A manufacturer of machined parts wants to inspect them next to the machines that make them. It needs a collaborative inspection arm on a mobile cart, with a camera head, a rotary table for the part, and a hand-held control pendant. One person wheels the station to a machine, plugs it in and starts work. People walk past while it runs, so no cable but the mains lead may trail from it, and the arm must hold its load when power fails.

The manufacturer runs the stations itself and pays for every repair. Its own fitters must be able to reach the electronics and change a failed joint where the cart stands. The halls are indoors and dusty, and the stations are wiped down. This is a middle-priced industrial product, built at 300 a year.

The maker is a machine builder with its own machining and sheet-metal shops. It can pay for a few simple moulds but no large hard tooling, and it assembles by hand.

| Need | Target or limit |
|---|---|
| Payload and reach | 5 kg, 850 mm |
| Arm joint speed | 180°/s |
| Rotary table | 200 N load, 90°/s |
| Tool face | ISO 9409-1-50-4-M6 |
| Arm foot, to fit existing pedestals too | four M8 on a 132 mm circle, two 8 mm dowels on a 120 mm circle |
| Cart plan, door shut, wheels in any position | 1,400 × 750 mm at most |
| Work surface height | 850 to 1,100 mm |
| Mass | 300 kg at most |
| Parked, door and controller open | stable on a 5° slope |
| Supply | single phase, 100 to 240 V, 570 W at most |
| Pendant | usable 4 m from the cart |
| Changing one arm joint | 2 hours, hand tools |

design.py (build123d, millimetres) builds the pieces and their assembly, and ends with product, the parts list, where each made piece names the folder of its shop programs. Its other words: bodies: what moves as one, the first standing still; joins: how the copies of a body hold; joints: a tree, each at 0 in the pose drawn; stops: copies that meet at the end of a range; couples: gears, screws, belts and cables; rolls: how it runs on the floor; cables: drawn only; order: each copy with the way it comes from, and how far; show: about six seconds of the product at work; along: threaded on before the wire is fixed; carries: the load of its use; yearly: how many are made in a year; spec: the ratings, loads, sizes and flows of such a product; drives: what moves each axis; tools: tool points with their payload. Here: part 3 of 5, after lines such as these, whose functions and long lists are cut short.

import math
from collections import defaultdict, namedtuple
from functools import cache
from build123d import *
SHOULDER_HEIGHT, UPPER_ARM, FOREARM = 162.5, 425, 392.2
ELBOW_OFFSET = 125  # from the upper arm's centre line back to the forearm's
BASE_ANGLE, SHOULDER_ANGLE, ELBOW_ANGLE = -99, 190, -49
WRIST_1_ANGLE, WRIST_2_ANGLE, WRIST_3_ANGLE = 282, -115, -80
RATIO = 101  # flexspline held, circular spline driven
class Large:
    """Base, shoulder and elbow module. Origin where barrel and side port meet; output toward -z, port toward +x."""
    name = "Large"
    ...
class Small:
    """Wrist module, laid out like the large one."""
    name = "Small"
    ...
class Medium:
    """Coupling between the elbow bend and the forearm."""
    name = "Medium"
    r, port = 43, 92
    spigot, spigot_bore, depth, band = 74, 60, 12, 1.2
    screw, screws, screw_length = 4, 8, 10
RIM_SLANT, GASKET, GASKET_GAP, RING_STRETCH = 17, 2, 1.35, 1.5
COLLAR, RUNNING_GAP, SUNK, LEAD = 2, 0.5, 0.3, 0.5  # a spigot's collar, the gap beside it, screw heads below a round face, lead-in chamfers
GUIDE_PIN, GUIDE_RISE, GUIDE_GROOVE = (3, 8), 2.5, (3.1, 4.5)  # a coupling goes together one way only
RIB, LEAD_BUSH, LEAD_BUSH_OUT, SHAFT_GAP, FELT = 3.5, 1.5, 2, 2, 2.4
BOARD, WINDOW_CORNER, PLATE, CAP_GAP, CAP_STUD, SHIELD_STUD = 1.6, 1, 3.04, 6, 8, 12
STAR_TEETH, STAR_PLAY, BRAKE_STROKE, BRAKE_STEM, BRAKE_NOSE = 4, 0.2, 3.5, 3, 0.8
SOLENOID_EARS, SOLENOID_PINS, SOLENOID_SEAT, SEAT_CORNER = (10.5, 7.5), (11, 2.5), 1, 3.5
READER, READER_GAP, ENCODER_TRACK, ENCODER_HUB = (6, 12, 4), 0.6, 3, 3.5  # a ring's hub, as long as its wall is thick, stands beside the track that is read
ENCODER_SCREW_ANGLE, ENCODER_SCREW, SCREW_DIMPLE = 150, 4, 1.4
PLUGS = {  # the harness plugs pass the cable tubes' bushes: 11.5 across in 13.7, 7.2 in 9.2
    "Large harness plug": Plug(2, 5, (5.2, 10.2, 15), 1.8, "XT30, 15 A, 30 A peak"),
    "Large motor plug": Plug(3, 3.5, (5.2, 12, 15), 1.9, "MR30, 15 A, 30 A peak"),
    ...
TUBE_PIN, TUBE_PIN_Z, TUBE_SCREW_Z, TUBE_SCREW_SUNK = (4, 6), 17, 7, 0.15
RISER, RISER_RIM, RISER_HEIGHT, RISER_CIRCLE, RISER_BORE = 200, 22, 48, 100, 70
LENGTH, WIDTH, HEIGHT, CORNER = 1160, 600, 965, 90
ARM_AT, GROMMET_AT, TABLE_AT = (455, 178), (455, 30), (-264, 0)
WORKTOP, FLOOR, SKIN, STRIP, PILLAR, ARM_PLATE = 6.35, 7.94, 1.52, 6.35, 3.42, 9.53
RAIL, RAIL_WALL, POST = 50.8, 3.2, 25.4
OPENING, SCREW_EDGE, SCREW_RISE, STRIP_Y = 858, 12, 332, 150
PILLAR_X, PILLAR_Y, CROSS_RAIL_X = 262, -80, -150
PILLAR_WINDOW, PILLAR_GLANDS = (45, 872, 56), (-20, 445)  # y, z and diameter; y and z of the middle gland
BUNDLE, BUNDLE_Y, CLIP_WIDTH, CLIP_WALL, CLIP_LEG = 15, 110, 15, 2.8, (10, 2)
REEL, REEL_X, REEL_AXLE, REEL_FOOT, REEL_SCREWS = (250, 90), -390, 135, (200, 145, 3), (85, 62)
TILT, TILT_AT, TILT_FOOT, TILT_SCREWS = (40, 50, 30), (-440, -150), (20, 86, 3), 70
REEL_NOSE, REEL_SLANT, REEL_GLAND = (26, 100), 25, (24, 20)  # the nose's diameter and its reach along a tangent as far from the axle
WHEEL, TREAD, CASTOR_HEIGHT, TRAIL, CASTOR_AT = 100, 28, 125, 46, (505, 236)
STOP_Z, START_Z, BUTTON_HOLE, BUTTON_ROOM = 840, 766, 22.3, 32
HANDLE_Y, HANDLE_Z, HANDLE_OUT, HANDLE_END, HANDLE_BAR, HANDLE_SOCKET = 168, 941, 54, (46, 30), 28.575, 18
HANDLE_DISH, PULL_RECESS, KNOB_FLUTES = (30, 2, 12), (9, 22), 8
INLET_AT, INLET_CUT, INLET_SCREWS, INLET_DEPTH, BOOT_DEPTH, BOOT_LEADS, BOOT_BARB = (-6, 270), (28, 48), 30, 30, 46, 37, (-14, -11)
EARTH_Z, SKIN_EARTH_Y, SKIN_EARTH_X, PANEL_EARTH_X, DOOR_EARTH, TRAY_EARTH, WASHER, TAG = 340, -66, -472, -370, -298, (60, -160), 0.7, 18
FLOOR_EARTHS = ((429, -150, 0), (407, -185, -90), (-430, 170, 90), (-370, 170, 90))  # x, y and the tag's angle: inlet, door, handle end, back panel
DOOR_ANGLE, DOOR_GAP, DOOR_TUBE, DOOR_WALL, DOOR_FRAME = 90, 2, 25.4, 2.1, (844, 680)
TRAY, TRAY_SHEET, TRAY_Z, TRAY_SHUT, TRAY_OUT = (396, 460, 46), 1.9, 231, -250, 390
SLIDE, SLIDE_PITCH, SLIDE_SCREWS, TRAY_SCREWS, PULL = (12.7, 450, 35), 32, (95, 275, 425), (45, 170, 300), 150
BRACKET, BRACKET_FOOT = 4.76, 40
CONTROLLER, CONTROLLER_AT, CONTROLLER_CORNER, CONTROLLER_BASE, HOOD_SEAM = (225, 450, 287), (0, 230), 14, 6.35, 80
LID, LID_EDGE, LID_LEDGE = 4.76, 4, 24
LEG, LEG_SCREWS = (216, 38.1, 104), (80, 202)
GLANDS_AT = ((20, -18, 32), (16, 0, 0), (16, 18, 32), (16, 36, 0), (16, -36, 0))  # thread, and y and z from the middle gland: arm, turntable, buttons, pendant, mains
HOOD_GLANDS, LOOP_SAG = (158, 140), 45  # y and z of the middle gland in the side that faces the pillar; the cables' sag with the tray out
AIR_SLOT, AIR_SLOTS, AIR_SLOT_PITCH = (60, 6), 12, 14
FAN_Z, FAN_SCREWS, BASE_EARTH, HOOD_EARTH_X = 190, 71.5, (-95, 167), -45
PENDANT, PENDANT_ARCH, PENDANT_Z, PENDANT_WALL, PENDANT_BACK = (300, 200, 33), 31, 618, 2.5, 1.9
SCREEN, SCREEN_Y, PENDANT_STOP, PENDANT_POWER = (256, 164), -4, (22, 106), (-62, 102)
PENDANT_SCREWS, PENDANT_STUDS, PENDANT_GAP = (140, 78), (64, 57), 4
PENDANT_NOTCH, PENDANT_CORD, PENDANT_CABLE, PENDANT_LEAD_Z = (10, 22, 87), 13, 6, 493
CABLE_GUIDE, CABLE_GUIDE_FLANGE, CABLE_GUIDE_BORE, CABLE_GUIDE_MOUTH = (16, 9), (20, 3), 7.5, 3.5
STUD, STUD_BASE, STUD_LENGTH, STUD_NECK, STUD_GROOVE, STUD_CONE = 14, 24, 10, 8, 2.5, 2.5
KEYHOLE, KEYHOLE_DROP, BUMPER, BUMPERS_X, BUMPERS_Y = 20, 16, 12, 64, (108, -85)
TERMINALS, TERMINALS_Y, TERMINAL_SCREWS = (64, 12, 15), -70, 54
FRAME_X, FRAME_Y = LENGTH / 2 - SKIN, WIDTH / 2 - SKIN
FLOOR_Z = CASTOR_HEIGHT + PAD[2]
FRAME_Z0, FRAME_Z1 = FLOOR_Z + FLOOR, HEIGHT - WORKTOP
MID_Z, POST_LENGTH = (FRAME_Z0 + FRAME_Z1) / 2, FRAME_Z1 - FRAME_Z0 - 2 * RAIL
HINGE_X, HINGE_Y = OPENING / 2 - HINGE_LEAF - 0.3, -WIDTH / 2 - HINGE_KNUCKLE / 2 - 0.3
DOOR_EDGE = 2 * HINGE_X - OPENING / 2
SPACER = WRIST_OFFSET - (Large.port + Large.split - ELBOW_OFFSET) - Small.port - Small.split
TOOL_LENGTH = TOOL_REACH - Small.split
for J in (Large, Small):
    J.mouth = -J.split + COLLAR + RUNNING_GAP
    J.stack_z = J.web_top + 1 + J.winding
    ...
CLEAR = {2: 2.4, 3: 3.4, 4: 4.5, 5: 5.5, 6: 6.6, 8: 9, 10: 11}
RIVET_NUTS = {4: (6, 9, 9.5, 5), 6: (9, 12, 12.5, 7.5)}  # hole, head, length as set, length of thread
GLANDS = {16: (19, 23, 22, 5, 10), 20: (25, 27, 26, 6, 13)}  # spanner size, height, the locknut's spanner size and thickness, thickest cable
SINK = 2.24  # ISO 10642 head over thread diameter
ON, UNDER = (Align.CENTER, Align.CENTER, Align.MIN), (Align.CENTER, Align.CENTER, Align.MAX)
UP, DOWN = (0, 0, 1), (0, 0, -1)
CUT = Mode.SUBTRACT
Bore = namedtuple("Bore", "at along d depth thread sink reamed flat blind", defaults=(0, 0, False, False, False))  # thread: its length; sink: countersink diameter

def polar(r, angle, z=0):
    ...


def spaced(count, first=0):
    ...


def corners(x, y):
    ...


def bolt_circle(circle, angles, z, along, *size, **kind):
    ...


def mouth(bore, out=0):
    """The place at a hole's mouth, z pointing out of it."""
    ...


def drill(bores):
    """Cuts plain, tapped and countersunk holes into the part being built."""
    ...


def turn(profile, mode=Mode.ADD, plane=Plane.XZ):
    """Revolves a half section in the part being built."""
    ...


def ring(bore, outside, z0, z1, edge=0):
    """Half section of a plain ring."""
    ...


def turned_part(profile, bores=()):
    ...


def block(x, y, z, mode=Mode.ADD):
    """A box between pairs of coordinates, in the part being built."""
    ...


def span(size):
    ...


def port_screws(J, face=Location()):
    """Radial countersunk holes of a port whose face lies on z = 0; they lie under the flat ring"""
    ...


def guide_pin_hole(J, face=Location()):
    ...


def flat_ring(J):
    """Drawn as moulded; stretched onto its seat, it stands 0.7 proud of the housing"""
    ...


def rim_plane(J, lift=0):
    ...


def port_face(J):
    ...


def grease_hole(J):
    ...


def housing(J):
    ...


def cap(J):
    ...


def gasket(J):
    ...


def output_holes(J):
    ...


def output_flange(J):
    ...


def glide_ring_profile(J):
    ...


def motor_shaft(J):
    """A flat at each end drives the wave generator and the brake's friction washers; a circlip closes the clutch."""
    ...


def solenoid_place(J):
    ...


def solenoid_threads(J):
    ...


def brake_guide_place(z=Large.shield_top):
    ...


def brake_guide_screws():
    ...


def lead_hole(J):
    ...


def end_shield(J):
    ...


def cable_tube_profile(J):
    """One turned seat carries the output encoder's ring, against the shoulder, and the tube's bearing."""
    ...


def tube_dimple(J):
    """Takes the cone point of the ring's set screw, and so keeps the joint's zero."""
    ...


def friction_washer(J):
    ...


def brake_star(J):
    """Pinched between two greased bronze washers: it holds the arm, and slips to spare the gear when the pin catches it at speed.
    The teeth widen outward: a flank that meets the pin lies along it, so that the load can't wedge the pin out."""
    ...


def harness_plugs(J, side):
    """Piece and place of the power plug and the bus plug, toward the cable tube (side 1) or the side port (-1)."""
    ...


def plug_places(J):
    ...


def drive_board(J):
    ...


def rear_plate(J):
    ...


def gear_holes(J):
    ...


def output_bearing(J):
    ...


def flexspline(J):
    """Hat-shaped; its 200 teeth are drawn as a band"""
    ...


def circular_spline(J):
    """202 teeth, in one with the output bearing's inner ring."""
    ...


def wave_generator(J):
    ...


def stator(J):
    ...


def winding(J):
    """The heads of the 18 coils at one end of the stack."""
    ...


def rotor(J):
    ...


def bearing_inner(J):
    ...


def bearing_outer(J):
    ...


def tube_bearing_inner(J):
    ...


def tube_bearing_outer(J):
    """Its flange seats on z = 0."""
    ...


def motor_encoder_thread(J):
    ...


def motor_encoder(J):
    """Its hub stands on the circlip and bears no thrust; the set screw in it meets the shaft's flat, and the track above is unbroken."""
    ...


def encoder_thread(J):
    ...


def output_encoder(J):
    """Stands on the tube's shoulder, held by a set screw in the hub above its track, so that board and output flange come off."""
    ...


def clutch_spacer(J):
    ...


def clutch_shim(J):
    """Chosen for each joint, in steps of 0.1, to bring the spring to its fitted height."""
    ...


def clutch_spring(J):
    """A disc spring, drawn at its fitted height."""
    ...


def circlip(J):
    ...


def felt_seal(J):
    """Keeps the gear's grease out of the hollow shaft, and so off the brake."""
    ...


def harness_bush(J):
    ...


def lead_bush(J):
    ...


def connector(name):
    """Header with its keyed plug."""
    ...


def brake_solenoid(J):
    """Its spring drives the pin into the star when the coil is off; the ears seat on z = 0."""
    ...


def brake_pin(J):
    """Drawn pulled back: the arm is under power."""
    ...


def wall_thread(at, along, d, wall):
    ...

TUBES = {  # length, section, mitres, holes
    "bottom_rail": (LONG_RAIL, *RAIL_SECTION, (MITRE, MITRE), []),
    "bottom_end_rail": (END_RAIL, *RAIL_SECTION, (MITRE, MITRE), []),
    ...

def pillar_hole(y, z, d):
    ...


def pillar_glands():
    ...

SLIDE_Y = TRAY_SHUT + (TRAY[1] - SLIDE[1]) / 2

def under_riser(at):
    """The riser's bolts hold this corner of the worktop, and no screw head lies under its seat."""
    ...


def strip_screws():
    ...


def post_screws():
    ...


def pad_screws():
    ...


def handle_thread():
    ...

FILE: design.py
# ================================================================ controller
UNITS = {  # middle on the base, and size
    "Drive supply": ((-70, -60), (64, 200, 125)),
    "Logic supply": ((-84, 105), (40, 70, 97)),
    "Brake chopper": ((-40, 105), (36, 70, 80)),
    "Braking resistor": ((-5, -66), (30, 165, 60)),
    "Control computer": ((55, -70), (56, 180, 170)),
    "Safety unit": ((35, 95), (100, 80, 110)),
}


def unit_feet(name):
    """Holes in a unit's two mounting ears."""
    return [Bore((0, y, 2), DOWN, CLEAR[4], 2) for y in span(UNITS[name][1][1] + 16)]


def boxed_unit(name):
    width, length, height = UNITS[name][1]
    with BuildPart() as unit:
        Box(width, length, height, align=ON)
        chamfer(unit.edges().group_by(Axis.Z)[-1], 2)
        Box(width - 10, length + 28, 2, align=ON)
        drill(unit_feet(name))
    return unit.part


def make_drive_supply():
    return boxed_unit("Drive supply")


def make_logic_supply():
    return boxed_unit("Logic supply")


def make_brake_chopper():
    return boxed_unit("Brake chopper")


def make_braking_resistor():
    return boxed_unit("Braking resistor")


def make_control_computer():
    return boxed_unit("Control computer")


def make_safety_unit():
    return boxed_unit("Safety unit")


def controller_base_threads():
    feet = [(at[0], at[1] + foot.at[1], 4) for name, (at, _) in UNITS.items() for foot in unit_feet(name)]
    return [wall_thread((x, y, CONTROLLER_BASE), DOWN, d, CONTROLLER_BASE) for x, y, d in (*feet, (*BASE_EARTH, 6), (TRAY_EARTH[0] + 2 * TAG, TRAY_EARTH[1], 6))]


def make_controller_base():
    with BuildPart() as base:
        with BuildSketch():
            RectangleRounded(*CONTROLLER[:2], CONTROLLER_CORNER)
            with Locations(*corners(*LEG_SCREWS), (HOOD_EARTH_X, LEG_SCREWS[1])):
                Circle(CLEAR[6] / 2, mode=CUT)
            with Locations(UNITS["Braking resistor"][0]):
                with GridLocations(0, AIR_SLOT_PITCH, 1, AIR_SLOTS):
                    SlotOverall(*AIR_SLOT, mode=CUT)  # the air comes in along both flanks of the braking resistor
        extrude(amount=CONTROLLER_BASE)
        drill(controller_base_threads())
    return base.part


def hood_half(keep, bores=()):
    width, length, height = CONTROLLER
    with BuildPart() as half:
        with BuildSketch():
            RectangleRounded(width, length, CONTROLLER_CORNER)
            RectangleRounded(width - 2 * SKIN, length - 2 * SKIN, CONTROLLER_CORNER - SKIN, mode=CUT)
            split(bisect_by=Plane.YZ.offset(HOOD_SEAM), keep=keep)
        extrude(amount=height)
        drill(bores)
    return half.part


def gland_holes():
    return [Bore((CONTROLLER[0] / 2, HOOD_GLANDS[0] + y, HOOD_GLANDS[1] + z), (-1, 0, 0), d + 0.3, SKIN) for d, y, z in GLANDS_AT]


def fan_screws():
    return [Bore((CONTROLLER[0] / 2, y, FAN_Z + z), (-1, 0, 0), CLEAR[4], SKIN) for y, z in corners(FAN_SCREWS / 2, FAN_SCREWS / 2)]


def make_hood_wall():
    return hood_half(Keep.BOTTOM)


def make_hood_side():
    grille = [polar(r, a) for r, count in ((21, 12), (32, 18)) for a in spaced(count)]
    return hood_half(Keep.TOP, [*gland_holes(), *fan_screws(), *[Bore((CONTROLLER[0] / 2, y, FAN_Z + z), (-1, 0, 0), 8, SKIN) for y, z, _ in grille]])


LID_LEDGE_Y = CONTROLLER[1] / 2 - SKIN - LID_LEDGE / 2


def lid_screws():
    return [Bore((x, y, LID), DOWN, CLEAR[4], LID, sink=SINK * 4) for x, y in corners(LEG_SCREWS[0], LID_LEDGE_Y)]


def make_hood_lid():
    """Comes off from above with the tray drawn out, and lays all terminals and fuses open."""
    with BuildPart() as lid:
        with BuildSketch():
            RectangleRounded(*CONTROLLER[:2], CONTROLLER_CORNER)
        extrude(amount=LID)
        fillet(lid.edges().group_by(Axis.Z)[-1], LID_EDGE)
        drill(lid_screws())
    return lid.part


def lid_ledge_threads():
    return [wall_thread((x, 0, BRACKET), DOWN, 4, BRACKET) for x in span(2 * LEG_SCREWS[0])]


def make_lid_ledge():
    with BuildPart() as ledge:
        Box(CONTROLLER[0] - 2 * CONTROLLER_CORNER, LID_LEDGE, BRACKET, align=ON)
        drill(lid_ledge_threads())
    return ledge.part


HOOD_LEDGE = 2 * (CONTROLLER[1] / 2 - SKIN - LEG_SCREWS[1])


def hood_ledge_threads():
    return [wall_thread((x, 0, STRIP), DOWN, 6, STRIP) for x in (*span(2 * LEG_SCREWS[0]), HOOD_EARTH_X)]


def make_hood_ledge():
    with BuildPart() as ledge:
        Box(CONTROLLER[0] - 2 * CONTROLLER_CORNER, HOOD_LEDGE, STRIP, align=ON)
        drill(hood_ledge_threads())
    return ledge.part


def leg_holes():
    """Drilled from both sides."""
    return [Bore((x, 0, s * LEG[2] / 2), (0, 0, -s), 7, LEG[2] / 2) for x in span(2 * LEG_SCREWS[0]) for s in (1, -1)]


def make_controller_leg():
    with BuildPart() as leg:
        Box(*LEG)
        drill(leg_holes())
    return leg.part


def fan_threads():
    return [Bore((x, y, 0), DOWN, 4, 10, 10) for x, y in corners(FAN_SCREWS / 2, FAN_SCREWS / 2)]


def make_fan():
    """Frame, hub and blades as one"""
    with BuildPart() as fan:
        Box(80, 80, 25, align=UNDER)
        fillet(fan.edges().filter_by(Axis.Z), 4)
        turn(ring(32, 76, -25, 0), CUT)
        with Locations((0, 0, -12.5)):
            with PolarLocations(27, 7):
                Box(24, 1.2, 18, rotation=(40, 0, 0))
        drill(fan_threads())
    return fan.part


def gland(d):
    """Body, seal and dome nut as one"""
    spanner, height, _, nut, cable = GLANDS[d]
    with BuildPart() as body:
        turn([(0, -nut - 4), (d / 2, -nut - 4, 0.7), (d / 2, 0), (0.47 * spanner, 0), (0.47 * spanner, height, 3), (0, height)])
        with BuildSketch(Plane.XY, Plane.XY.offset(0.36 * height)):
            RegularPolygon(spanner / 2, 6, major_radius=False)
        extrude(amount=height / 4)
        Hole(cable / 2)
    return body.part


def hexagon_nut(d, spanner, height):
    with BuildPart() as nut:
        with BuildSketch():
            RegularPolygon(spanner / 2, 6, major_radius=False)
            Circle(d / 2, mode=CUT)
        extrude(amount=height)
    return nut.part


def make_cable_gland_m16():
    return gland(16)


def make_cable_gland_m20():
    return gland(20)


def make_gland_locknut_m16():
    return hexagon_nut(16, *GLANDS[16][2:4])


def make_gland_locknut_m20():
    return hexagon_nut(20, *GLANDS[20][2:4])


def make_cable_guide():
    """The pendant's cable runs out through it, over a bell mouth at each end."""
    (outside, length), (flange, thick), bore = CABLE_GUIDE, CABLE_GUIDE_FLANGE, CABLE_GUIDE_BORE / 2
    with BuildPart() as guide:
        turn([(bore, -length), (outside / 2, -length, LEAD), (outside / 2, 0), (flange / 2, 0), (flange / 2, thick, 1), (bore, thick)])
        fillet(guide.edges().filter_by(GeomType.CIRCLE).group_by(SortBy.RADIUS)[0], CABLE_GUIDE_MOUTH)
    return guide.part


def reel_screws():
    return [Bore((x, y, REEL_FOOT[2]), DOWN, CLEAR[6], REEL_FOOT[2]) for x, y in corners(*REEL_SCREWS)]


def reel_mouth():
    """The tip of the reel's nose, z pointing toward the cable guide."""
    return Pos(0, 0, REEL_AXLE) * Rot(0, REEL_SLANT - 90, 0) * Pos(REEL_NOSE[1], 0, REEL_NOSE[1])


def make_cable_reel():
    """A ratchet holds what is drawn out, and a tug lets the spring wind it in; the fixed end enters by a gland at the axle. Case, drum and foot as one"""
    across, width = REEL
    with BuildPart() as reel:
        with BuildSketch(Plane.XZ):
            with Locations((0, REEL_AXLE)):
                Circle(across / 2)
        extrude(amount=width / 2, both=True)
        fillet(reel.edges().filter_by(GeomType.CIRCLE), 10)
        with BuildSketch(Plane.XZ):
            Trapezoid(across / 2, REEL_AXLE + REEL_GLAND[0], 75, align=(Align.CENTER, Align.MIN))
        extrude(amount=width / 2 + REEL_FOOT[2], both=True)
        Box(*REEL_FOOT, align=ON)
        with Locations(reel_mouth()):
            Cylinder(REEL_NOSE[0] / 2, REEL_NOSE[1], align=UNDER)
        with Locations(Pos(0, width / 2, REEL_AXLE) * Rot(-90, 0, 0)):
            Cylinder(REEL_GLAND[0] / 2, REEL_GLAND[1], align=ON)
        drill(reel_screws())
    return reel.part


def tilt_screws():
    return [Bore((0, y, TILT_FOOT[2]), DOWN, CLEAR[6], TILT_FOOT[2]) for y in span(TILT_SCREWS)]


def make_tilt_sensor():
    """Stands on the floor plate, so that it tilts with the frame and not with the tray."""
    with BuildPart() as sensor:
        Box(*TILT, align=ON)
        chamfer(sensor.edges().group_by(Axis.Z)[-1], 2)
        Box(*TILT_FOOT, align=ON)
        drill(tilt_screws())
    return sensor.part


def make_pillar_grommet():
    r = PILLAR_WINDOW[2] / 2
    return turned_part([(r - 4, -PILLAR - 2), (r, -PILLAR - 2), (r + 0.8, -PILLAR), (r + 0.05, -PILLAR), (r + 0.05, 0), (r + 2.5, 0), (r + 2.5, 2, 1), (r - 4, 2)])


def clip_screw(d):
    return Bore((d / 2 + CLIP_LEG[0], 0, CLIP_LEG[1]), DOWN, 6.4, CLIP_LEG[1])


def cable_clip(d):
    """The cable runs along y; band and rubber lining as one"""
    r = d / 2 + CLIP_WALL
    with BuildPart() as clip:
        with BuildSketch(Plane.XZ):
            Rectangle(d / 2 + CLIP_LEG[0] + CLIP_WIDTH / 2, CLIP_LEG[1], align=Align.MIN)
            with Locations((0, r)):
                Circle(r)
                Circle(d / 2, mode=CUT)
        extrude(amount=CLIP_WIDTH / 2, both=True)
        drill([clip_screw(d)])
    return clip.part


def make_bundle_clip():
    return cable_clip(BUNDLE)


def inlet_threads():
    return [Bore((0, y, 0), DOWN, 3, 7, 7) for y in span(2 * INLET_SCREWS)]


def make_mains_inlet():
    """Mounted from behind the skin."""
    with BuildPart() as inlet:
        block(span(INLET_CUT[0] - 0.6), span(INLET_CUT[1] - 0.6), (-INLET_DEPTH, 3))
        block(span(16), span(30), (-BOOT_LEADS - 4, -INLET_DEPTH))  # the tabs with their sleeved receptacles
        block(span(INLET_CUT[0] + 3), span(2 * INLET_SCREWS + 9), (-7, 0))
        block(span(INLET_CUT[0] + 0.4), span(INLET_CUT[1] + 0.4), BOOT_BARB)
        block(span(24), (-21, -5), (-14, 3), CUT)  # IEC 60320 C14
        block(span(19), (7, 20), (3, 6))  # rocker
        drill(inlet_threads())
    return inlet.part


def make_inlet_boot():
    """Catches behind the barb on the inlet's back, and covers the live tabs."""
    width, height = (size - 0.7 for size in INLET_CUT)
    with BuildPart() as boot:
        block(span(width + 6), span(height + 6), (-BOOT_DEPTH, -7))
        block(span(width), span(height), (2 - BOOT_DEPTH, -7), CUT)
        block(span(INLET_CUT[0] + 0.4), span(INLET_CUT[1] + 0.4), BOOT_BARB, CUT)
        drill([Bore((0, height / 2 + 3, -BOOT_LEADS), (0, -1, 0), 8.2, 3), *[Bore((-width / 2 - 3, y, -BOOT_LEADS), (1, 0, 0), 3.2, 3) for y in span(20)]])
    return boot.part


def make_earth_tag():
    with BuildPart() as tag:
        Cylinder(6, 1, align=ON)
        block((0, TAG), span(5), (0, 1))
        block((10, TAG), span(5), (0, 4))
        Hole(3.2)
    return tag.part


def make_toothed_washer():
    return turned_part(ring(6.4, 11, 0, WASHER))


def make_earth_nut():
    return hexagon_nut(6, 10, 5.2)


# ================================================================ buttons and pendant
BUTTONS = {  # barrel, bezel and its height, knob and its height, stroke, panel, depth of the contact block
    "Stop": (22, 62, 3, 40, 32, 4, SKIN, 44),
    "Start": (22, 30, 9, 24, 15, 2, SKIN, 44),
    "Pendant stop": (16, 22, 3, 30, 20, 3, PENDANT_WALL, 20),
    "Pendant power": (12, 15, 1.5, 10, 5, 1, PENDANT_WALL, 18),
}
BARREL = 16


def button_body(name):
    barrel, bezel, high, _, _, stroke, _, _ = BUTTONS[name]
    return turned_part([(0, -BARREL), (barrel / 2, -BARREL, LEAD), (barrel / 2, 0), (bezel / 2, 0), (bezel / 2, high, 1), (2.55, high), (2.55, -4),
                        (4.05, -4), (4.05, -8 - stroke), (0, -8 - stroke)])


def button_knob(name):
    _, _, bezel, knob, high, stroke, _, _ = BUTTONS[name]
    under = bezel + stroke + 0.3
    with BuildPart() as button:
        turn([(0, -8), (4, -8), (4, -4), (2.5, -4), (2.5, under), (0.35 * knob, under), (0.35 * knob, (2 * under + high) / 3),
              (knob / 2, (under + high) / 2), (knob / 2, high), (0, high)])
        fillet(button.edges().sort_by(Axis.Z)[-1], (high - under) / 4)
        if "stop" in name.lower():  # flutes to twist it free by
            with Locations((0, 0, (under + high) / 2)), PolarLocations(0.55 * knob, KNOB_FLUTES, 180 / KNOB_FLUTES):
                Cylinder(knob / 10, high, mode=CUT)
    return button.part


def button_contacts(name):
    """Ring nut and contact block."""
    barrel, *_, panel, depth = BUTTONS[name]
    with BuildPart() as contacts:
        turn(ring(0, barrel + 7, -panel - 8, -panel))
        block(span(barrel + 5), span(barrel + 5), (-panel - depth, -panel - 8))
        turn(ring(0, barrel, -BARREL - 1, 0), CUT)
    return contacts.part


def make_stop_body():
    return button_body("Stop")


def make_stop_knob():
    return button_knob("Stop")


def make_stop_contacts():
    return button_contacts("Stop")


def make_start_body():
    return button_body("Start")


def make_start_knob():
    return button_knob("Start")


def make_start_contacts():
    return button_contacts("Start")


def make_pendant_stop_body():
    return button_body("Pendant stop")


def make_pendant_stop_knob():
    return button_knob("Pendant stop")


def make_pendant_stop_contacts():
    return button_contacts("Pendant stop")


def make_pendant_power_body():
    return button_body("Pendant power")


def make_pendant_power_knob():
    return button_knob("Pendant power")


def make_pendant_power_contacts():
    return button_contacts("Pendant power")


def pendant_outline(inset=0):
    """A rounded rectangle with an arched brow."""
    x, y = PENDANT[0] / 2, PENDANT[1] / 2
    with BuildSketch() as outline:
        with BuildLine():
            Polyline((-x, y), (-x, -y), (x, -y), (x, y))
            ThreePointArc((x, y), (0, y + PENDANT_ARCH), (-x, y))
        make_face()
        fillet(outline.vertices(), 16)
        if inset:
            offset(amount=-inset)
    return outline.sketch


@cache
def pendant_body(inset=0):
    with BuildPart() as body:
        extrude(pendant_outline(inset), PENDANT[2] - inset, taper=2)
        fillet(body.faces().sort_by(Axis.Z)[-1].edges(), 7 - inset)
    return body.part

@cache
def pendant_room():
    """All that the mould's core forms: the inside round four screw bosses, the window, the button holes and the cable's notch."""
    face = PENDANT[2] - PENDANT_WALL
    with BuildPart() as room:
        add(pendant_body(PENDANT_WALL))
        with Locations(*corners(*PENDANT_SCREWS)):
            Cone(3, 3.4, face, align=ON, mode=CUT)
            Cone(1.15, 1.05, 8.5, align=ON)
        with BuildSketch(Plane.XY.offset(face)):
            with Locations((0, SCREEN_Y)):
                RectangleRounded(*SCREEN, 3)
            for at, name in ((PENDANT_STOP, "Pendant stop"), (PENDANT_POWER, "Pendant power")):
                with Locations(at):
                    Circle(BUTTONS[name][0] / 2 + 0.15)
        extrude(amount=PENDANT_WALL)
        with BuildSketch(Plane.XZ.offset(PENDANT[1] / 2 - 5)):
            Trapezoid(*PENDANT_NOTCH, align=(Align.CENTER, Align.MIN))
        extrude(amount=6)
    return room.part


def make_pendant_shell():
    with BuildPart() as shell:
        add(pendant_body())
        add(pendant_room(), mode=CUT)
    return shell.part


def make_pendant_cord_grip():
    """Bonded to the cable once that is through its guide. It fills the shell's notch, and the back plate shuts it in"""
    with BuildPart() as grip:
        with BuildSketch():
            Trapezoid(*PENDANT_NOTCH, align=(Align.CENTER, Align.MIN))
        extrude(amount=-4)
        block(span(15), (0, PENDANT_NOTCH[1]), (-6, -3.4))
        with Locations((0, PENDANT_CORD)):
            Cone(6, 5, 5, align=ON)
            Hole(PENDANT_CABLE / 2)
    return grip.part


def pendant_screws():
    return [Bore((x, y, 0), UP, 3.2, PENDANT_BACK) for x, y in corners(*PENDANT_SCREWS)]


def terminal_threads():
    return [Bore((x, TERMINALS_Y, 0), UP, 3, 8, 8) for x in span(TERMINAL_SCREWS)]


def make_pendant_terminals():
    """Parts the cable's four stop cores from those of the screen."""
    with BuildPart() as strip:
        with Locations((0, TERMINALS_Y)):
            Box(*TERMINALS, align=ON)
        with Locations((0, TERMINALS_Y, TERMINALS[2])), GridLocations(5, 0, 12, 1):
            Box(3, 6, 4, mode=CUT)  # spring clamps
        drill(terminal_threads())
    return strip.part


def make_pendant_back():
    with BuildPart() as back:
        with BuildSketch():
            add(pendant_outline())
            for x in span(2 * PENDANT_STUDS[0]):  # keyholes
                with Locations((x, PENDANT_STUDS[1] - KEYHOLE_DROP / 2 - 0.4)):
                    SlotCenterToCenter(KEYHOLE_DROP, STUD_NECK + 0.8, rotation=90, mode=CUT)
                with Locations((x, PENDANT_STUDS[1] - KEYHOLE_DROP)):
                    Circle(KEYHOLE / 2, mode=CUT)
                    Polygon((-8, 5.5), (8, 5.5), (4, 11.5), (-4, 11.5), align=None, mode=CUT)  # leads the neck into the slot
        extrude(amount=PENDANT_BACK)
        drill([*pendant_screws(), *[Bore(hole.at, UP, CLEAR[3], PENDANT_BACK) for hole in terminal_threads()]])
    return back.part


def bumper_places():
    """Four back the pendant against the skin; two meet the studs' bases and end the lift where the heads clear the keyholes."""
    stop = PENDANT_STUDS[1] - KEYHOLE_DROP - (STUD_BASE + BUMPER) / 2 - (KEYHOLE - STUD) / 2 + 0.5
    return [*[(x, y) for x in span(2 * BUMPERS_X) for y in BUMPERS_Y], *[(x, stop) for x in span(2 * PENDANT_STUDS[0])]]


def make_pendant_bumper():
    return turned_part([(0, -PENDANT_GAP), (BUMPER / 2, -PENDANT_GAP, LEAD), (BUMPER / 2, 0), (0, 0)])


def make_touch_screen():
    with BuildPart() as screen:
        Box(SCREEN[0] + 10, SCREEN[1] + 10, 14, align=UNDER)
        with BuildSketch():
            RectangleRounded(SCREEN[0] - 1, SCREEN[1] - 1, 3)
        extrude(amount=1.5)
    return screen.part


def stud_thread():
    return Bore((0, 0, 0), UP, 4, STUD_LENGTH, STUD_LENGTH)


def stud_profile():
    """The base is wider than the keyhole, so that the pendant, pushed home, stands at the groove."""
    return [(0, 0), (STUD_BASE / 2, 0, LEAD), (STUD_BASE / 2, PENDANT_GAP), (STUD / 2, PENDANT_GAP), (STUD / 2, STUD_LENGTH, STUD_CONE), (0, STUD_LENGTH)]


def make_pendant_stud():
    with BuildPart() as stud:
        turn(stud_profile())
        turn(ring(STUD_NECK, STUD + 2, PENDANT_GAP, PENDANT_GAP + STUD_GROOVE), CUT)
        drill([stud_thread()])
    return stud.part


# ================================================================ standard parts
CAP_HEAD = {2: (3.8, 1.5), 3: (5.5, 2.5), 4: (7, 3), 5: (8.5, 4), 6: (10, 5), 8: (13, 6), 10: (16, 8)}  # head and key
BUTTON_HEAD = {3: (5.7, 2), 4: (7.6, 2.5), 5: (9.5, 3), 6: (10.5, 4)}


def make_screw(standard, d, length):
    r, tip = d / 2, [(0, -length), (d / 2, -length, 0.12 * d)]
    head, key = CAP_HEAD[d] if standard in ("ISO4762", "ISO4026") else BUTTON_HEAD[round(d)]
    top, outline = {"ISO4762": (d, [(r, 0), (head / 2, 0), (head / 2, d, 0.1 * d)]),
                    "ISO7380": (0.55 * d, [(r, 0), (head / 2, 0), (head / 2, 0.1 * d), (0.42 * head, 0.33 * d), (0.27 * head, 0.55 * d)]),
                    "TAPPING": (2.2, [(r, 0), (2.8, 0), (2.8, 2.2, 0.8)]),
                    "ISO10642": (0, [(r, r - SINK * r), (SINK * r, 0)]),
                    "ISO4026": (0, [(r, 0)])}["ISO7380" if standard == "SEALING" else standard]
    with BuildPart() as screw:
        turn([*tip, *outline, (0, top)])
        with BuildSketch(Plane.XY.offset(top)):
            RegularPolygon((r if standard == "ISO4026" else key) / 2, 6, major_radius=False)
        extrude(amount=-0.4 * d, mode=CUT)
    return screw.part


def rivet_nut(d):
    """At its length as set; the fold of its neck behind the wall isn't drawn"""
    hole, head, length, tapped = RIVET_NUTS[d]
    return turned_part([(d / 2, -length), (hole / 2, -length, 0.4), (hole / 2, (hole - head) / 2), (head / 2, 0), (0.6 * d, 0), (0.6 * d, tapped - length), (d / 2, tapped - length)])


def make_rivet_nut_m4():
    return rivet_nut(4)


def make_rivet_nut_m6():
    return rivet_nut(6)


def make_dowel(d, length):
    return turned_part(ring(0, d, 0, length, 0.4))


def standoff_thread(length):
    return Bore((0, 0, length), DOWN, 3, min(length - 1, 6), min(length - 1, 6))


def make_standoff(length, stud):
    with BuildPart() as standoff:
        with BuildSketch():
            RegularPolygon(2.5, 6, major_radius=False)
        extrude(amount=length)
        Cylinder(1.5, stud, align=UNDER)
        drill([standoff_thread(length)])
    return standoff.part


# ================================================================ the modules' pieces in their sizes
def make_large_housing():
    return housing(Large)


def make_large_cap():
    return cap(Large)


def make_large_gasket():
    return gasket(Large)


def make_large_output_flange():
    return output_flange(Large)


def make_large_motor_shaft():
    return motor_shaft(Large)


def make_large_end_shield():
    return end_shield(Large)


def make_large_brake_star():
    return brake_star(Large)


def make_large_drive_board():
    return drive_board(Large)


def make_large_rear_plate():
    return rear_plate(Large)


def make_large_flat_ring():
    return flat_ring(Large)


def make_large_output_bearing():
    return output_bearing(Large)


def make_large_flexspline():
    return flexspline(Large)


def make_large_circular_spline():
    return circular_spline(Large)


def make_large_wave_generator():
    return wave_generator(Large)


def make_large_stator():
    return stator(Large)


def make_large_winding():
    return winding(Large)


def make_large_rotor():
    return rotor(Large)


def make_large_bearing_inner():
    return bearing_inner(Large)


def make_large_bearing_outer():
    return bearing_outer(Large)


def make_large_motor_encoder():
    return motor_encoder(Large)


def make_large_output_encoder():
    return output_encoder(Large)


def make_large_tube_bearing_inner():
    return tube_bearing_inner(Large)


def make_large_tube_bearing_outer():
    return tube_bearing_outer(Large)


def make_large_clutch_spacer():
    return clutch_spacer(Large)


def make_large_clutch_shim():
    return clutch_shim(Large)


def make_large_brake_solenoid():
    return brake_solenoid(Large)


def make_large_brake_pin():
    return brake_pin(Large)


def make_large_circlip():
    return circlip(Large)


def make_large_lead_bush():
    return lead_bush(Large)


def make_large_friction_washer():
    return friction_washer(Large)


def make_large_clutch_spring():
    return clutch_spring(Large)


def make_large_felt_seal():
    return felt_seal(Large)


def make_large_harness_bush():
    return harness_bush(Large)


def make_large_glide_ring():
    return turned_part(glide_ring_profile(Large))


def make_large_cable_tube():
    return turned_part(cable_tube_profile(Large), [tube_dimple(Large)])


def make_large_harness_plug():
    return connector(Large.power_plug)


def make_large_motor_plug():
    return connector(Large.motor_plug)


def make_large_shield_standoff():
    return make_standoff(Large.board_gap, SHIELD_STUD)


def make_large_board_standoff():
    return make_standoff(Large.plate_gap, 6)


def make_small_housing():
    return housing(Small)


def make_small_cap():
    return cap(Small)


def make_small_gasket():
    return gasket(Small)


def make_small_output_flange():
    return output_flange(Small)


def make_small_motor_shaft():
    return motor_shaft(Small)


def make_small_end_shield():
    return end_shield(Small)


def make_small_brake_star():
    return brake_star(Small)


def make_small_drive_board():
    return drive_board(Small)


def make_small_rear_plate():
    return rear_plate(Small)


def make_small_flat_ring():
    return flat_ring(Small)


def make_small_output_bearing():
    return output_bearing(Small)


def make_small_flexspline():
    return flexspline(Small)


def make_small_circular_spline():
    return circular_spline(Small)


def make_small_wave_generator():
    return wave_generator(Small)


def make_small_stator():
    return stator(Small)


def make_small_winding():
    return winding(Small)


def make_small_rotor():
    return rotor(Small)


def make_small_bearing_inner():
    return bearing_inner(Small)


def make_small_bearing_outer():
    return bearing_outer(Small)


def make_small_motor_encoder():
    return motor_encoder(Small)


def make_small_output_encoder():
    return output_encoder(Small)


def make_small_tube_bearing_inner():
    return tube_bearing_inner(Small)


def make_small_tube_bearing_outer():
    return tube_bearing_outer(Small)


def make_small_clutch_spacer():
    return clutch_spacer(Small)


def make_small_clutch_shim():
    return clutch_shim(Small)


def make_small_brake_solenoid():
    return brake_solenoid(Small)


def make_small_brake_pin():
    return brake_pin(Small)


def make_small_circlip():
    return circlip(Small)


def make_small_lead_bush():
    return lead_bush(Small)


def make_small_friction_washer():
    return friction_washer(Small)


def make_small_clutch_spring():
    return clutch_spring(Small)


def make_small_felt_seal():
    return felt_seal(Small)


def make_small_harness_bush():
    return harness_bush(Small)


def make_small_glide_ring():
    return turned_part(glide_ring_profile(Small))


def make_small_cable_tube():
    return turned_part(cable_tube_profile(Small), [tube_dimple(Small)])


def make_small_harness_plug():
    return connector(Small.power_plug)


def make_small_motor_plug():
    return connector(Small.motor_plug)


def make_small_shield_standoff():
    return make_standoff(Small.board_gap, SHIELD_STUD)


def make_small_board_standoff():
    return make_standoff(Small.plate_gap, 6)


def make_medium_flat_ring():
    return flat_ring(Medium)


def make_cap_standoff():
    return make_standoff(CAP_GAP, CAP_STUD)


def make_foot_dowel():
    return make_dowel(8, 16)


def make_tool_dowel():
    return make_dowel(6, 10)


def make_head_dowel():
    return make_dowel(4, 8)


def make_fixture_dowel():
    return make_dowel(6, 10)


def make_guide_pin():
    return make_dowel(*GUIDE_PIN)


def make_tube_pin():
    return make_dowel(*TUBE_PIN)


def make_cone_point_screw():
    with BuildPart() as screw:
        add(make_screw("ISO4026", 2, ENCODER_SCREW))
        turn([(0.25, -ENCODER_SCREW), (1.25, -ENCODER_SCREW), (1.25, 1 - ENCODER_SCREW)], CUT)
    return screw.part


# ================================================================ where each copy sits, and the order of assembly
PLACES, BODIES = defaultdict(list), defaultdict(list, cart=[])
JOINS, JOINTS, STOPS, COUPLES, DRIVES, CABLES = [], [], [], [], [], []
SCREW_NAMES = {"ISO4762": "Cap screw M", "ISO7380": "Button screw M", "ISO10642": "Countersunk screw M", "ISO4026": "Set screw M",
               "SEALING": "Sealing screw M", "TAPPING": "Tapping screw "}
SCREWS = {}
X, Y, Z, FLIP = Vector(1, 0, 0), Vector(0, 1, 0), Vector(0, 0, 1), Rot(180, 0, 0)
DOORWAY = Y * -2 * WIDTH


def new(piece, place, body="cart"):
    PLACES[piece].append(place)
    BODIES[body].append(f"{piece}-{len(PLACES[piece])}")
    return BODIES[body][-1]


def axis_of(place):
    return place.z_axis.direction


def facing(at, x, z):
    return Plane(at, x_dir=x, z_dir=z).location


def put(copies, way=None, travel=60, onward=()):
    step = {"put": [copies] if isinstance(copies, str) else list(copies)}
    if onward:
        return {**step, "path": [list(move) for move in (Vector(way) * travel, *onward)]}
    return step if way is None else {**step, "from": list(way), "travel": travel}


def aside(group, steps, way, travel=150, onward=()):
    return [{"group": group, "steps": steps}, put("@" + group, way, travel, onward)]


def join(how, first, *others):
    JOINS.extend([first, other, how] for other in others)


def screws(standard, d, length, frame, bores, body="cart", out=0, onward=()):
    """A screw at each hole, its head so far out of the mouth; one step for each direction. Threads in metal take thread locker, which also seals the grease holes."""
    piece, ways = f"{SCREW_NAMES[standard]}{d}x{length}", defaultdict(list)
    SCREWS[piece] = (standard, d, length)
    for bore in bores:
        place = frame * mouth(bore, out)
        ways[tuple(round(v, 5) for v in axis_of(place))].append(new(piece, place, body))
    return [put(copies, way, length + 4, onward) for way, copies in ways.items()]


def rivet_nuts(piece, bores, body="cart", onward=()):
    """Sets a nut in each seat of each copy of a piece, after coating."""
    ways = defaultdict(list)
    for k, frame in enumerate(PLACES[piece], 1):
        for d, (hole, head, _, _) in RIVET_NUTS.items():
            for place in (frame * mouth(bore) for bore in bores if (bore.d, bore.sink) == (hole, head)):
                if under_riser(tuple(place.position)):
                    continue
                nut = new(f"Rivet nut M{d}", place, body)
                join("crimp", f"{piece}-{k}", nut)  # upset in the wall by the setting tool
                ways[tuple(round(v, 5) for v in axis_of(place))].append(nut)
    return [put(nuts, way, 20, onward) for way, nuts in ways.items()]


def joint(name, kind, on, moves, place, **more):
    JOINTS.append({"name": name, "type": kind, "on": on, "moves": moves, "at": list(place.position), "axis": list(axis_of(place)), **more})


def unit_slide(name, on, place, ends, pair, **more):
    """A slide inside a bought unit, which stops it at both ends."""
    joint(name, "slide", on, name, place, range=list(ends), **more)
    STOPS.extend({"joint": name, "at": end, "between": list(pair)} for end in ends)


def pin(piece, size, frame, bore, host, body):
    """A pin pressed into a radial hole until it lies just under the face."""
    place = frame * mouth(bore, -size[1] - 0.2)
    copy = new(piece, place, body)
    join("press", host, copy)
    return put(copy, axis_of(place), 20)


def guide_pin(J, face, host, body):
    return pin("Guide pin", GUIDE_PIN, face, guide_pin_hole(J), host, body)


def couple(J, face, body):
    """Screws and flat ring of the coupling at a port's face."""
    band = new(f"{J.name} flat ring", face, body)
    return [*screws("ISO10642", J.screw, J.screw_length, face, port_screws(J), body, -SUNK), {"put": [band], "in_place": "opened"}]  # the ring stays closed and is stretched on


def module(J, name, frame, body, mate, mate_body, parent, angle):
    """One joint, still without its cap: its housing belongs to body, and its output flange sits in the port mate."""
    def piece(kind, place=frame, on=body):
        return new(f"{J.name} {kind}", place, on)

    def level(z):
        return frame * Pos(0, 0, z)

    def posts(kind, z):
        return put([new(kind, frame * Pos(polar(J.post_circle / 2, a, z)), body) for a in J.posts], rear)

    rear, out, motor = axis_of(frame), mate * Pos(0, 0, J.split), f"{name} rotor"
    away = Rot(0, 0, J.flat_angle)
    case, shaft, iron, magnets = piece("housing"), piece("motor shaft", frame * away, motor), piece("stator"), piece("rotor", on=motor)
    coils = [piece("winding", level(J.stack_z + J.stack)), piece("winding", level(J.stack_z) * FLIP)]
    front, back = ([piece("bearing outer", level(z)), piece("bearing inner", level(z), motor)] for z in (J.web_top - J.bearing_width, J.rear_bearing))
    gear = [piece("output bearing"), piece("flexspline"), piece("circular spline", out, mate_body), piece("wave generator", frame * away, motor)]
    flange, tube = piece("output flange", out, mate_body), piece("cable tube", on=mate_body)
    felt = piece("felt seal", level(J.gear_face + SHAFT_GAP / 2), mate_body)
    liners = [piece("harness bush", place, mate_body) for place in (level(-J.split) * FLIP, level(J.tube_top))]
    glide, shield = piece("glide ring"), piece("end shield")
    clutch = [piece("clutch spacer", on=motor), piece("clutch spring", on=motor), piece("friction washer", level(J.spring_z[1]) * away, motor),
              piece("brake star", level(J.star_z), f"{name} star"), piece("friction washer", level(J.star_z + J.star_sheet) * away, motor),
              piece("clutch shim", level(J.shim_z), motor), piece("circlip", level(J.circlip_z) * away, motor)]
    brake = [piece("brake solenoid", frame * solenoid_place(J)), piece("brake pin", frame * solenoid_place(J), f"{name} brake")]
    catch = [put(brake, rear)]
    if J.bolt:
        guide = frame * brake_guide_place()
        catch = [*aside(f"{name} catch", [put(brake), put(new("Brake guide", guide, body), -guide.x_axis.direction, 20)], rear, 60),
                 *screws("ISO10642", 3, 16, guide, brake_guide_screws(), body)]
    fast_ring = piece("motor encoder", level(J.encoder_z) * away, motor)
    board, top = piece("drive board", level(J.board_z)), level(J.board_z + BOARD)
    slow_ring = piece("output encoder", level(J.ring_z), mate_body)
    readers = [new("Encoder reader", place * Rot(0, 0, 180) * Pos(J.reader_r, 0), body) for place in (level(J.board_z) * FLIP, top)]
    plugs = [new(kind, top * place, body) for kind, place in plug_places(J)]
    plugs.append(new("Brake socket", frame * solenoid_place(J) * Pos(SOLENOID_PINS[0], 0, J.board_gap + BOARD), body))
    sleeve = piece("lead bush", frame * Pos(lead_hole(J).at))
    plate = piece("rear plate", level(J.plate_z))
    steady = [piece("tube bearing outer", level(J.plate_z + PLATE)), piece("tube bearing inner", level(J.plate_z + PLATE), mate_body)]
    point = level(J.ring_z) * mouth(encoder_thread(J), ENCODER_SCREW - ENCODER_HUB - (SCREW_DIMPLE - 0.5) / 2)
    join("glue", case, iron)
    join("glue", shaft, magnets)
    join("snap", shaft, clutch[-1])
    join("glue", tube, flange)
    join("press", flange, liners[0])
    join("press", tube, liners[1], steady[1])
    join("press", shaft, front[1], back[1], gear[3])
    join("press", case, front[0], glide)
    join("press", shield, back[0], sleeve)
    join("press", plate, steady[0])
    join("solder", board, *readers, *plugs)
    inward = body == parent
    joint(name, "hinge", parent, mate_body if inward else body, frame, range=[-360 - angle, 360 - angle])  # the controller's limits, there is no hard stop
    joint(motor, "hinge", body, motor, frame)
    joint(f"{name} star", "hinge", motor, f"{name} star", level(J.star_z), holds_by=clutch[2:4])
    unit_slide(f"{name} brake", body, frame * solenoid_place(J) * Pos(0, 0, J.pin_height) * Rot(0, -90, 0), (0, BRAKE_STROKE), brake,
               holds_by=brake)  # the coil holds the pin back and its spring throws it
    COUPLES.append({"follows": motor, "drive": name, "ratio": RATIO if inward else -RATIO, "between": [gear[3], gear[2]], "unit": True})
    DRIVES.append({"joint": name, "by": [iron, magnets], "rated": J.rated, "peak": J.peak, "speed": 180, "brake": True})
    for k, colour in enumerate(("blue", "green", "yellow")):
        turned, rise = frame * Rot(0, 0, J.phase_angle), plug_top(J, J.motor_plug) + 3.3 * J.wire
        near, far = (k - 1) * (J.wire + 0.1), (k - 1) * PLUGS[J.motor_plug].pitch
        cable(J.wire, f"{colour} plastic", way(body, turned, 3.15 * J.wire, (J.phase_r, near, J.stack_z + J.stack + J.winding), (J.phase_r, near, rise),
                                               (J.phase_plug_r, far, rise), (J.phase_plug_r, far, plug_top(J, J.motor_plug))))
    return [put(case), guide_pin(J, frame * port_face(J), case, body), put(front, rear, 90), put([iron, *coils], rear, 90),
            *aside(motor, [put(shaft), put(magnets, rear), put(back, rear)], rear), put(shield, rear), put(sleeve, rear), posts(f"{J.name} shield standoff", J.shield_top),
            put(gear, -rear), *screws("ISO4762", J.screw, J.gear_screw_length, frame, gear_holes(J), body), put(glide, -rear),
            *aside(f"{name} output", [put(flange), put(tube, rear), put(felt, rear, 130), put(liners[0], -rear), put(liners[1], rear)], -rear),
            *screws("ISO4762", J.screw, J.output_screw_length, out, output_holes(J), mate_body),
            *screws("ISO4026", 3, 3, frame, [grease_hole(J)], body, 0.1),
            *[put(part, rear) for part in (*clutch, fast_ring)],
            *screws("ISO4026", 2, ENCODER_SCREW, level(J.encoder_z) * away, [motor_encoder_thread(J)], motor, ENCODER_SCREW + J.flat_x - J.journal / 2 - ENCODER_HUB),
            *catch, *screws("ISO4762", 2, 6, frame, solenoid_threads(J), body, 1.5),
            *aside(f"{name} board", [put(board), put(readers[0], -rear), put([readers[1], *plugs], rear)], rear),
            put(slow_ring, rear), put(new("Cone point screw", point, mate_body), axis_of(point), 10),
            posts(f"{J.name} board standoff", J.board_z + BOARD),
            *aside(f"{name} plate", [put(plate), put(steady, rear)], rear), posts("Cap standoff", J.plate_z + PLATE)]


def close_module(J, frame, body):
    """Gasket and cap, once the harnesses are plugged in."""
    seal, lid = new(f"{J.name} gasket", frame * rim_plane(J, (GASKET_GAP - GASKET) / 2).location, body), new(f"{J.name} cap", frame, body)
    return [put(seal, axis_of(frame), 45), put(lid, axis_of(frame), 45), *screws("SEALING", 3, 6, frame, bolt_circle(J.post_circle, J.posts, J.cap_seat + 2, DOWN, 3, 0), body)]


def way(body, frame, radius, *points):
    """A cable's run through corners that are rounded to a radius."""
    points, spots = [(frame * Pos(*p)).position for p in points], []
    runs = [(b - a).normalized() for a, b in zip(points, points[1:])]
    for corner, before, after in zip(points[1:], runs, runs[1:]):
        short = radius * math.tan(math.radians(before.get_angle(after)) / 2)
        spots += [(corner - before * short, before), (corner + after * short, after)]
    spots = [(points[0], runs[0]), *spots, (points[-1], runs[-1])]
    kept = [s for k, s in enumerate(spots) if k in (0, len(spots) - 1) or min((s[0] - spots[k - 1][0]).length, (s[0] - spots[-1][0]).length) > 1.2]
    return [[body, list(p), list(d)] for p, d in kept]


def backward(run):
    return [[body, p, [-v for v in d]] for body, p, d in run[::-1]]


def cable(d, finish, *runs):
    CABLES.append({"d": d, "finish": finish, "through": [spot for run in runs for spot in run]})


def plug_top(J, name):
    return J.board_z + BOARD + PLUGS[name].size[2]


def wire_end(J, plugs, n):
    """Where wire n (two of power, two of the bus) leaves its plug."""
    name, place = plugs[n // 2]
    return (place.position.X, place.position.Y + span(PLUGS[name].pitch)[n % 2], plug_top(J, name))


def lane(J, n):
    return (n - 1.5) * (J.wire + 0.1)


def through_tube(J, frame, body, n, plugs=None):
    """Wire n from its plug over the rear plate into the cable tube."""
    end, rise = wire_end(J, plugs or harness_plugs(J, 1), n), max(J.tube_top + 1, plug_top(J, J.power_plug)) + 3.35 * J.wire
    return way(body, frame, 3.3 * J.wire, end, (*end[:2], rise), (0, lane(J, n), rise), (0, lane(J, n), J.plate_z - 5))


def through_port(J, frame, body, n):
    """Wire n from its plug past the board's flat and out of the side port."""
    end, rise, x, y = wire_end(J, harness_plugs(J, -1), n), plug_top(J, J.power_plug) + 3.3 * J.wire, J.plug_x + 6.6 * J.wire, lane(J, n)
    return way(body, frame, 3.25 * J.wire, end, (*end[:2], rise), (x, end[1], rise), (x, end[1], J.board_z), (x, y, 6 * J.wire), (x, y, 0), (J.port + 3, y, 0))


FOOT_AT = Pos(*ARM_AT, HEIGHT + RISER_HEIGHT)
BASE = FOOT_AT * Pos(0, 0, SHOULDER_HEIGHT) * Rot(0, 0, BASE_ANGLE)
SHOULDER = BASE * port_face(Large) * Pos(0, 0, Large.split) * Rot(0, 0, SHOULDER_ANGLE)
ELBOW = SHOULDER * Pos(UPPER_ARM, 0, 0) * Rot(0, 0, 180)
BEND = ELBOW * Pos(0, 0, -ELBOW_OFFSET) * Rot(0, 0, ELBOW_ANGLE)
WRIST_1 = BEND * Pos(FOREARM, 0, 0) * Rot(0, 180, 0)
WRIST_2 = WRIST_1 * Pos(0, 0, -Small.split - SPACER - Small.port) * Rot(0, 0, WRIST_1_ANGLE) * Rot(0, -90, 0)
WRIST_3 = WRIST_2 * Pos(0, 0, -Small.split - Small.port) * Rot(0, 0, WRIST_2_ANGLE) * Rot(0, -90, 0)
TOOL = WRIST_3 * Pos(0, 0, -Small.split) * Rot(0, 0, WRIST_3_ANGLE)
HEAD = TOOL * Pos(0, 0, -TOOL_LENGTH) * FLIP
TOP = Pos(0, 0, FRAME_Z1)
TABLE = Pos(*TABLE_AT, HEIGHT)
DOOR = Pos(HINGE_X, HINGE_Y) * Rot(0, 0, DOOR_ANGLE) * Pos(-HINGE_X, -HINGE_Y)
DOOR_TAG = DOOR * facing((DOOR_EDGE, DOOR_TUBE / 2 - FRAME_Y, MID_Z + DOOR_EARTH), -Z, X)
TRAY_AT = Pos(0, TRAY_SHUT - TRAY_OUT, TRAY_Z)
CONTROL = TRAY_AT * Pos(*CONTROLLER_AT, TRAY_SHEET + LEG[2] + CONTROLLER_BASE)
REEL_AT = Pos(REEL_X, 0, FRAME_Z0)
PENDANT_AT = facing((-LENGTH / 2 - PENDANT_GAP - PENDANT_BACK, 0, PENDANT_Z), -Y, -X)


def fit_frame():
    """MIG welded in a jig; the seats of the rivet nuts for worktop and skins are drilled from templates afterwards, and then it is powder coated."""
    def hoop(long, end, z):
        inset = CORNER / 2 + RAIL / 2 / math.sqrt(2)
        rails = []
        for turned in (Rot(0, 0, 0), Rot(0, 0, 180)):
            rails += [new(long, turned * Pos(0, RAIL / 2 - FRAME_Y, z)), new("Corner rail", turned * Pos(FRAME_X - inset, inset - FRAME_Y, z) * Rot(0, 0, 45)),
                      new(end, turned * Pos(FRAME_X - RAIL / 2, 0, z) * Rot(0, 0, 90)), new("Corner rail", turned * Pos(FRAME_X - inset, FRAME_Y - inset, z) * Rot(0, 0, 135))]
        for a, b in zip(rails, [*rails[1:], rails[0]]):
            join("weld", a, b)
        return rails

    floor = new("Floor plate", Pos(0, 0, FLOOR_Z))
    low, high = hoop("Bottom rail", "Bottom end rail", FRAME_Z0 + RAIL / 2), hoop("Top rail", "Top end rail", FRAME_Z1 - RAIL / 2)
    uprights = {0: [new(post, facing((s * (OPENING + RAIL) / 2, POST / 2 - FRAME_Y, MID_Z), Z * s, X * -s)) for post, s in (("Hinge post", 1), ("Latch post", -1))],
                4: [new("Back post", facing((x, FRAME_Y - POST / 2, MID_Z), Z, X)) for x in span(OPENING)],
                **{side: [new("End strip", facing((s * (FRAME_X - STRIP), y, MID_Z), Y * s, X * s)) for y in span(2 * STRIP_Y)] for side, s in ((2, 1), (6, -1))}}
    pillar, plate = new("Pillar", Pos(0, 0, FRAME_Z0)), new("Arm plate", Pos(0, 0, FRAME_Z1 - ARM_PLATE))
    cross = [new("Cross rail", Pos(x, 0, FRAME_Z1 - RAIL / 2) * Rot(0, 0, 90)) for x in (PILLAR_X - RAIL / 2, CROSS_RAIL_X)]
    brackets = [new("Slide bracket", Pos(0, SLIDE_Y + SLIDE[1] / 2, FRAME_Z0) * Rot(0, 0, a) * Pos(TRAY[0] / 2 + SLIDE[0], 0)) for a in (0, 180)]
    join("weld", floor, *low, pillar, *brackets)
    for side, copies in uprights.items():
        join("weld", low[side], *copies)
        join("weld", high[side], *copies)
    for rail in cross:
        join("weld", rail, high[0], high[4])
    join("weld", plate, pillar, cross[0], high[2], high[4])
    return [put(floor), *[put(rail, Z) for rail in low], put(brackets, Z), put(sum(uprights.values(), []), Z), *[put(rail, Z) for rail in high],
            put(pillar, Z, 800), put(cross, Z), put(plate, Z), *rivet_nuts("Hinge post", TUBES["hinge_post"][-1], onward=[DOORWAY]),
            *rivet_nuts("Cross rail", TUBES["cross_rail"][-1], onward=[DOORWAY]),
            *[step for tube in ("Latch post", "Back post", "Top rail", "Top end rail") for step in rivet_nuts(tube, TUBES[tube.lower().replace(" ", "_")][-1])]]


def fit_castors():
    steps = []
    for k, (x, y) in enumerate(corners(*CASTOR_AT), 1):
        seat, name = Pos(x, y, CASTOR_HEIGHT), f"castor {k}"
        fork = seat * Rot(0, 0, 0 if x > 0 else 180)
        axle = fork * Pos(TRAIL, 0, WHEEL / 2 - CASTOR_HEIGHT) * Rot(90, 0, 0)
        parts = [new("Castor stem", fork), new("Castor fork", fork, name), new("Castor wheel", axle, f"wheel {k}"), new("Castor tyre", axle, f"wheel {k}")]
        joint(name, "hinge", "cart", name, fork)
        joint(f"wheel {k}", "hinge", name, f"wheel {k}", axle)
        steps += [put(new("Castor pad", seat), -Z), *screws("ISO4762", 6, 35, seat, pad_screws()), put(parts, -Z)]
    return steps


def fit_button(name, place, *onward):
    pair = [new(f"{name} body", place), new(f"{name} knob", place, name.lower())]
    unit_slide(name.lower(), "cart", place * FLIP, (0, BUTTONS[name][5]), pair, holds_by=pair)  # the stop buttons latch; the others spring back
    return [put(pair, axis_of(place)), put(new(f"{name} contacts", place), -axis_of(place), 30, onward)]


def fit_earth(place, body="cart", onward=()):
    """On a spot that is masked in coating."""
    return [put(new(piece, place * Pos(0, 0, z), body), axis_of(place), 30, onward) for piece, z in (("Toothed washer", 0), ("Earth tag", WASHER))]


def screw_earth(place, body="cart", onward=(), length=8):
    return [*fit_earth(place, body, onward), *screws("ISO7380", 6, length, place, [Bore((0, 0, WASHER + 1), DOWN, 6, 0)], body, onward=onward)]


def stud_earth(place, sheet=SKIN, body="cart"):
    """A screw through the sheet from behind, with a nut on the tag."""
    return [*screws("ISO7380", 6, 10, place, [Bore((0, 0, -sheet), UP, 6, 0)], body), *fit_earth(place, body), put(new("Earth nut", place * Pos(0, 0, WASHER + 1), body), axis_of(place))]


def fit_cable_ways():
    pillar, steps = Pos(0, 0, FRAME_Z0), []
    for (d, _, _), hole in zip(GLANDS_AT, pillar_glands()):
        place = pillar * mouth(hole)
        steps += [put(new(f"Cable gland M{d}", place), -X, 200, [DOORWAY]), put(new(f"Gland locknut M{d}", place * Pos(0, 0, -PILLAR) * FLIP), X, 80)]
    steps.append(put(new("Pillar grommet", pillar * mouth(pillar_hole(*PILLAR_WINDOW))), -X, 200, [DOORWAY]))
    for rail in PLACES["Cross rail"]:
        place, onward = facing((rail.position.X, BUNDLE_Y, FRAME_Z1 - RAIL), Y, -Z), [Z * -20, DOORWAY]
        steps += [put(new("Bundle clip", place), -Z, 30, onward), *screws("ISO7380", 6, 16, place, [clip_screw(BUNDLE)], onward=onward)]
    tilt = Pos(*TILT_AT, FRAME_Z0)
    return [*steps, put(new("Cable reel", REEL_AT), Z, HEIGHT), *screws("ISO7380", 6, 10, REEL_AT, reel_screws(), onward=[Z * HEIGHT]),
            put(new("Tilt sensor", tilt), Z, HEIGHT), *screws("ISO7380", 6, 10, tilt, tilt_screws(), onward=[Z * HEIGHT])]


def fit_skins():
    steps, inlet, outlet = [], facing((FRAME_X, *INLET_AT), Y, X), facing((-LENGTH / 2, 0, PENDANT_LEAD_Z), -Y, -X)
    arm_end = [put(new("Arm end skin", Location())), put(new("Mains inlet", inlet), -X), *screws("ISO7380", 3, 8, inlet, inlet_threads(), out=SKIN),
               put(new("Inlet boot", inlet), -X), *stud_earth(facing((FRAME_X, SKIN_EARTH_Y, EARTH_Z), -Z, -X))]
    join("snap", "Mains inlet-1", "Inlet boot-1")
    handle_end = [put(new("Handle end skin", Rot(0, 0, 180))), put(new("Cable guide", outlet), -X), put(new(f"Gland locknut M{CABLE_GUIDE[0]}", outlet * Pos(0, 0, -SKIN) * FLIP), X),
                  *stud_earth(facing((SKIN_EARTH_X, FRAME_Y, EARTH_Z), -Z, -Y))]
    for y in span(2 * PENDANT_STUDS[0]):
        place = facing((-LENGTH / 2, y, PENDANT_Z + PENDANT_STUDS[1]), -Y, -X)
        handle_end += [*screws("ISO7380", 4, 8, place, [stud_thread()], out=SKIN), put(new("Pendant stud", place), -X)]
    for group, fittings, place, side in (("handle end", handle_end, Rot(0, 0, 180), -X), ("arm end", arm_end, Location(), X)):
        steps += [*aside(group, fittings, side, 200), *screws("ISO7380", 6, 8, place, strip_screws()), *screws("ISO7380", 6, 16, place, post_screws())]
    grips = [facing((-LENGTH / 2, s * HANDLE_Y, HANDLE_Z), -X, Y * -s) for s in (1, -1)]
    bar, ends = new("Handle bar", facing((-LENGTH / 2 - HANDLE_OUT, 0, HANDLE_Z), X, Y)), [new("Handle end", place) for place in grips]
    join("glue", bar, *ends)
    steps += aside("handle", [put(bar), put(ends[0], Y), put(ends[1], -Y)], -X)
    for place in grips:
        steps += screws("ISO4762", 8, 25, place, [handle_thread()], out=RAIL_WALL + SKIN, onward=[X * 2 * RAIL, Z * RAIL])
    for name, z in (("Stop", STOP_Z), ("Start", START_Z)):
        steps += fit_button(name, facing((-LENGTH / 2, -STRIP_Y, z), -Y, -X), X * 200, DOORWAY)
    return [*steps, *[step for x, y, angle in FLOOR_EARTHS for step in screw_earth(Pos(x, y, FRAME_Z0) * Rot(0, 0, angle))]]
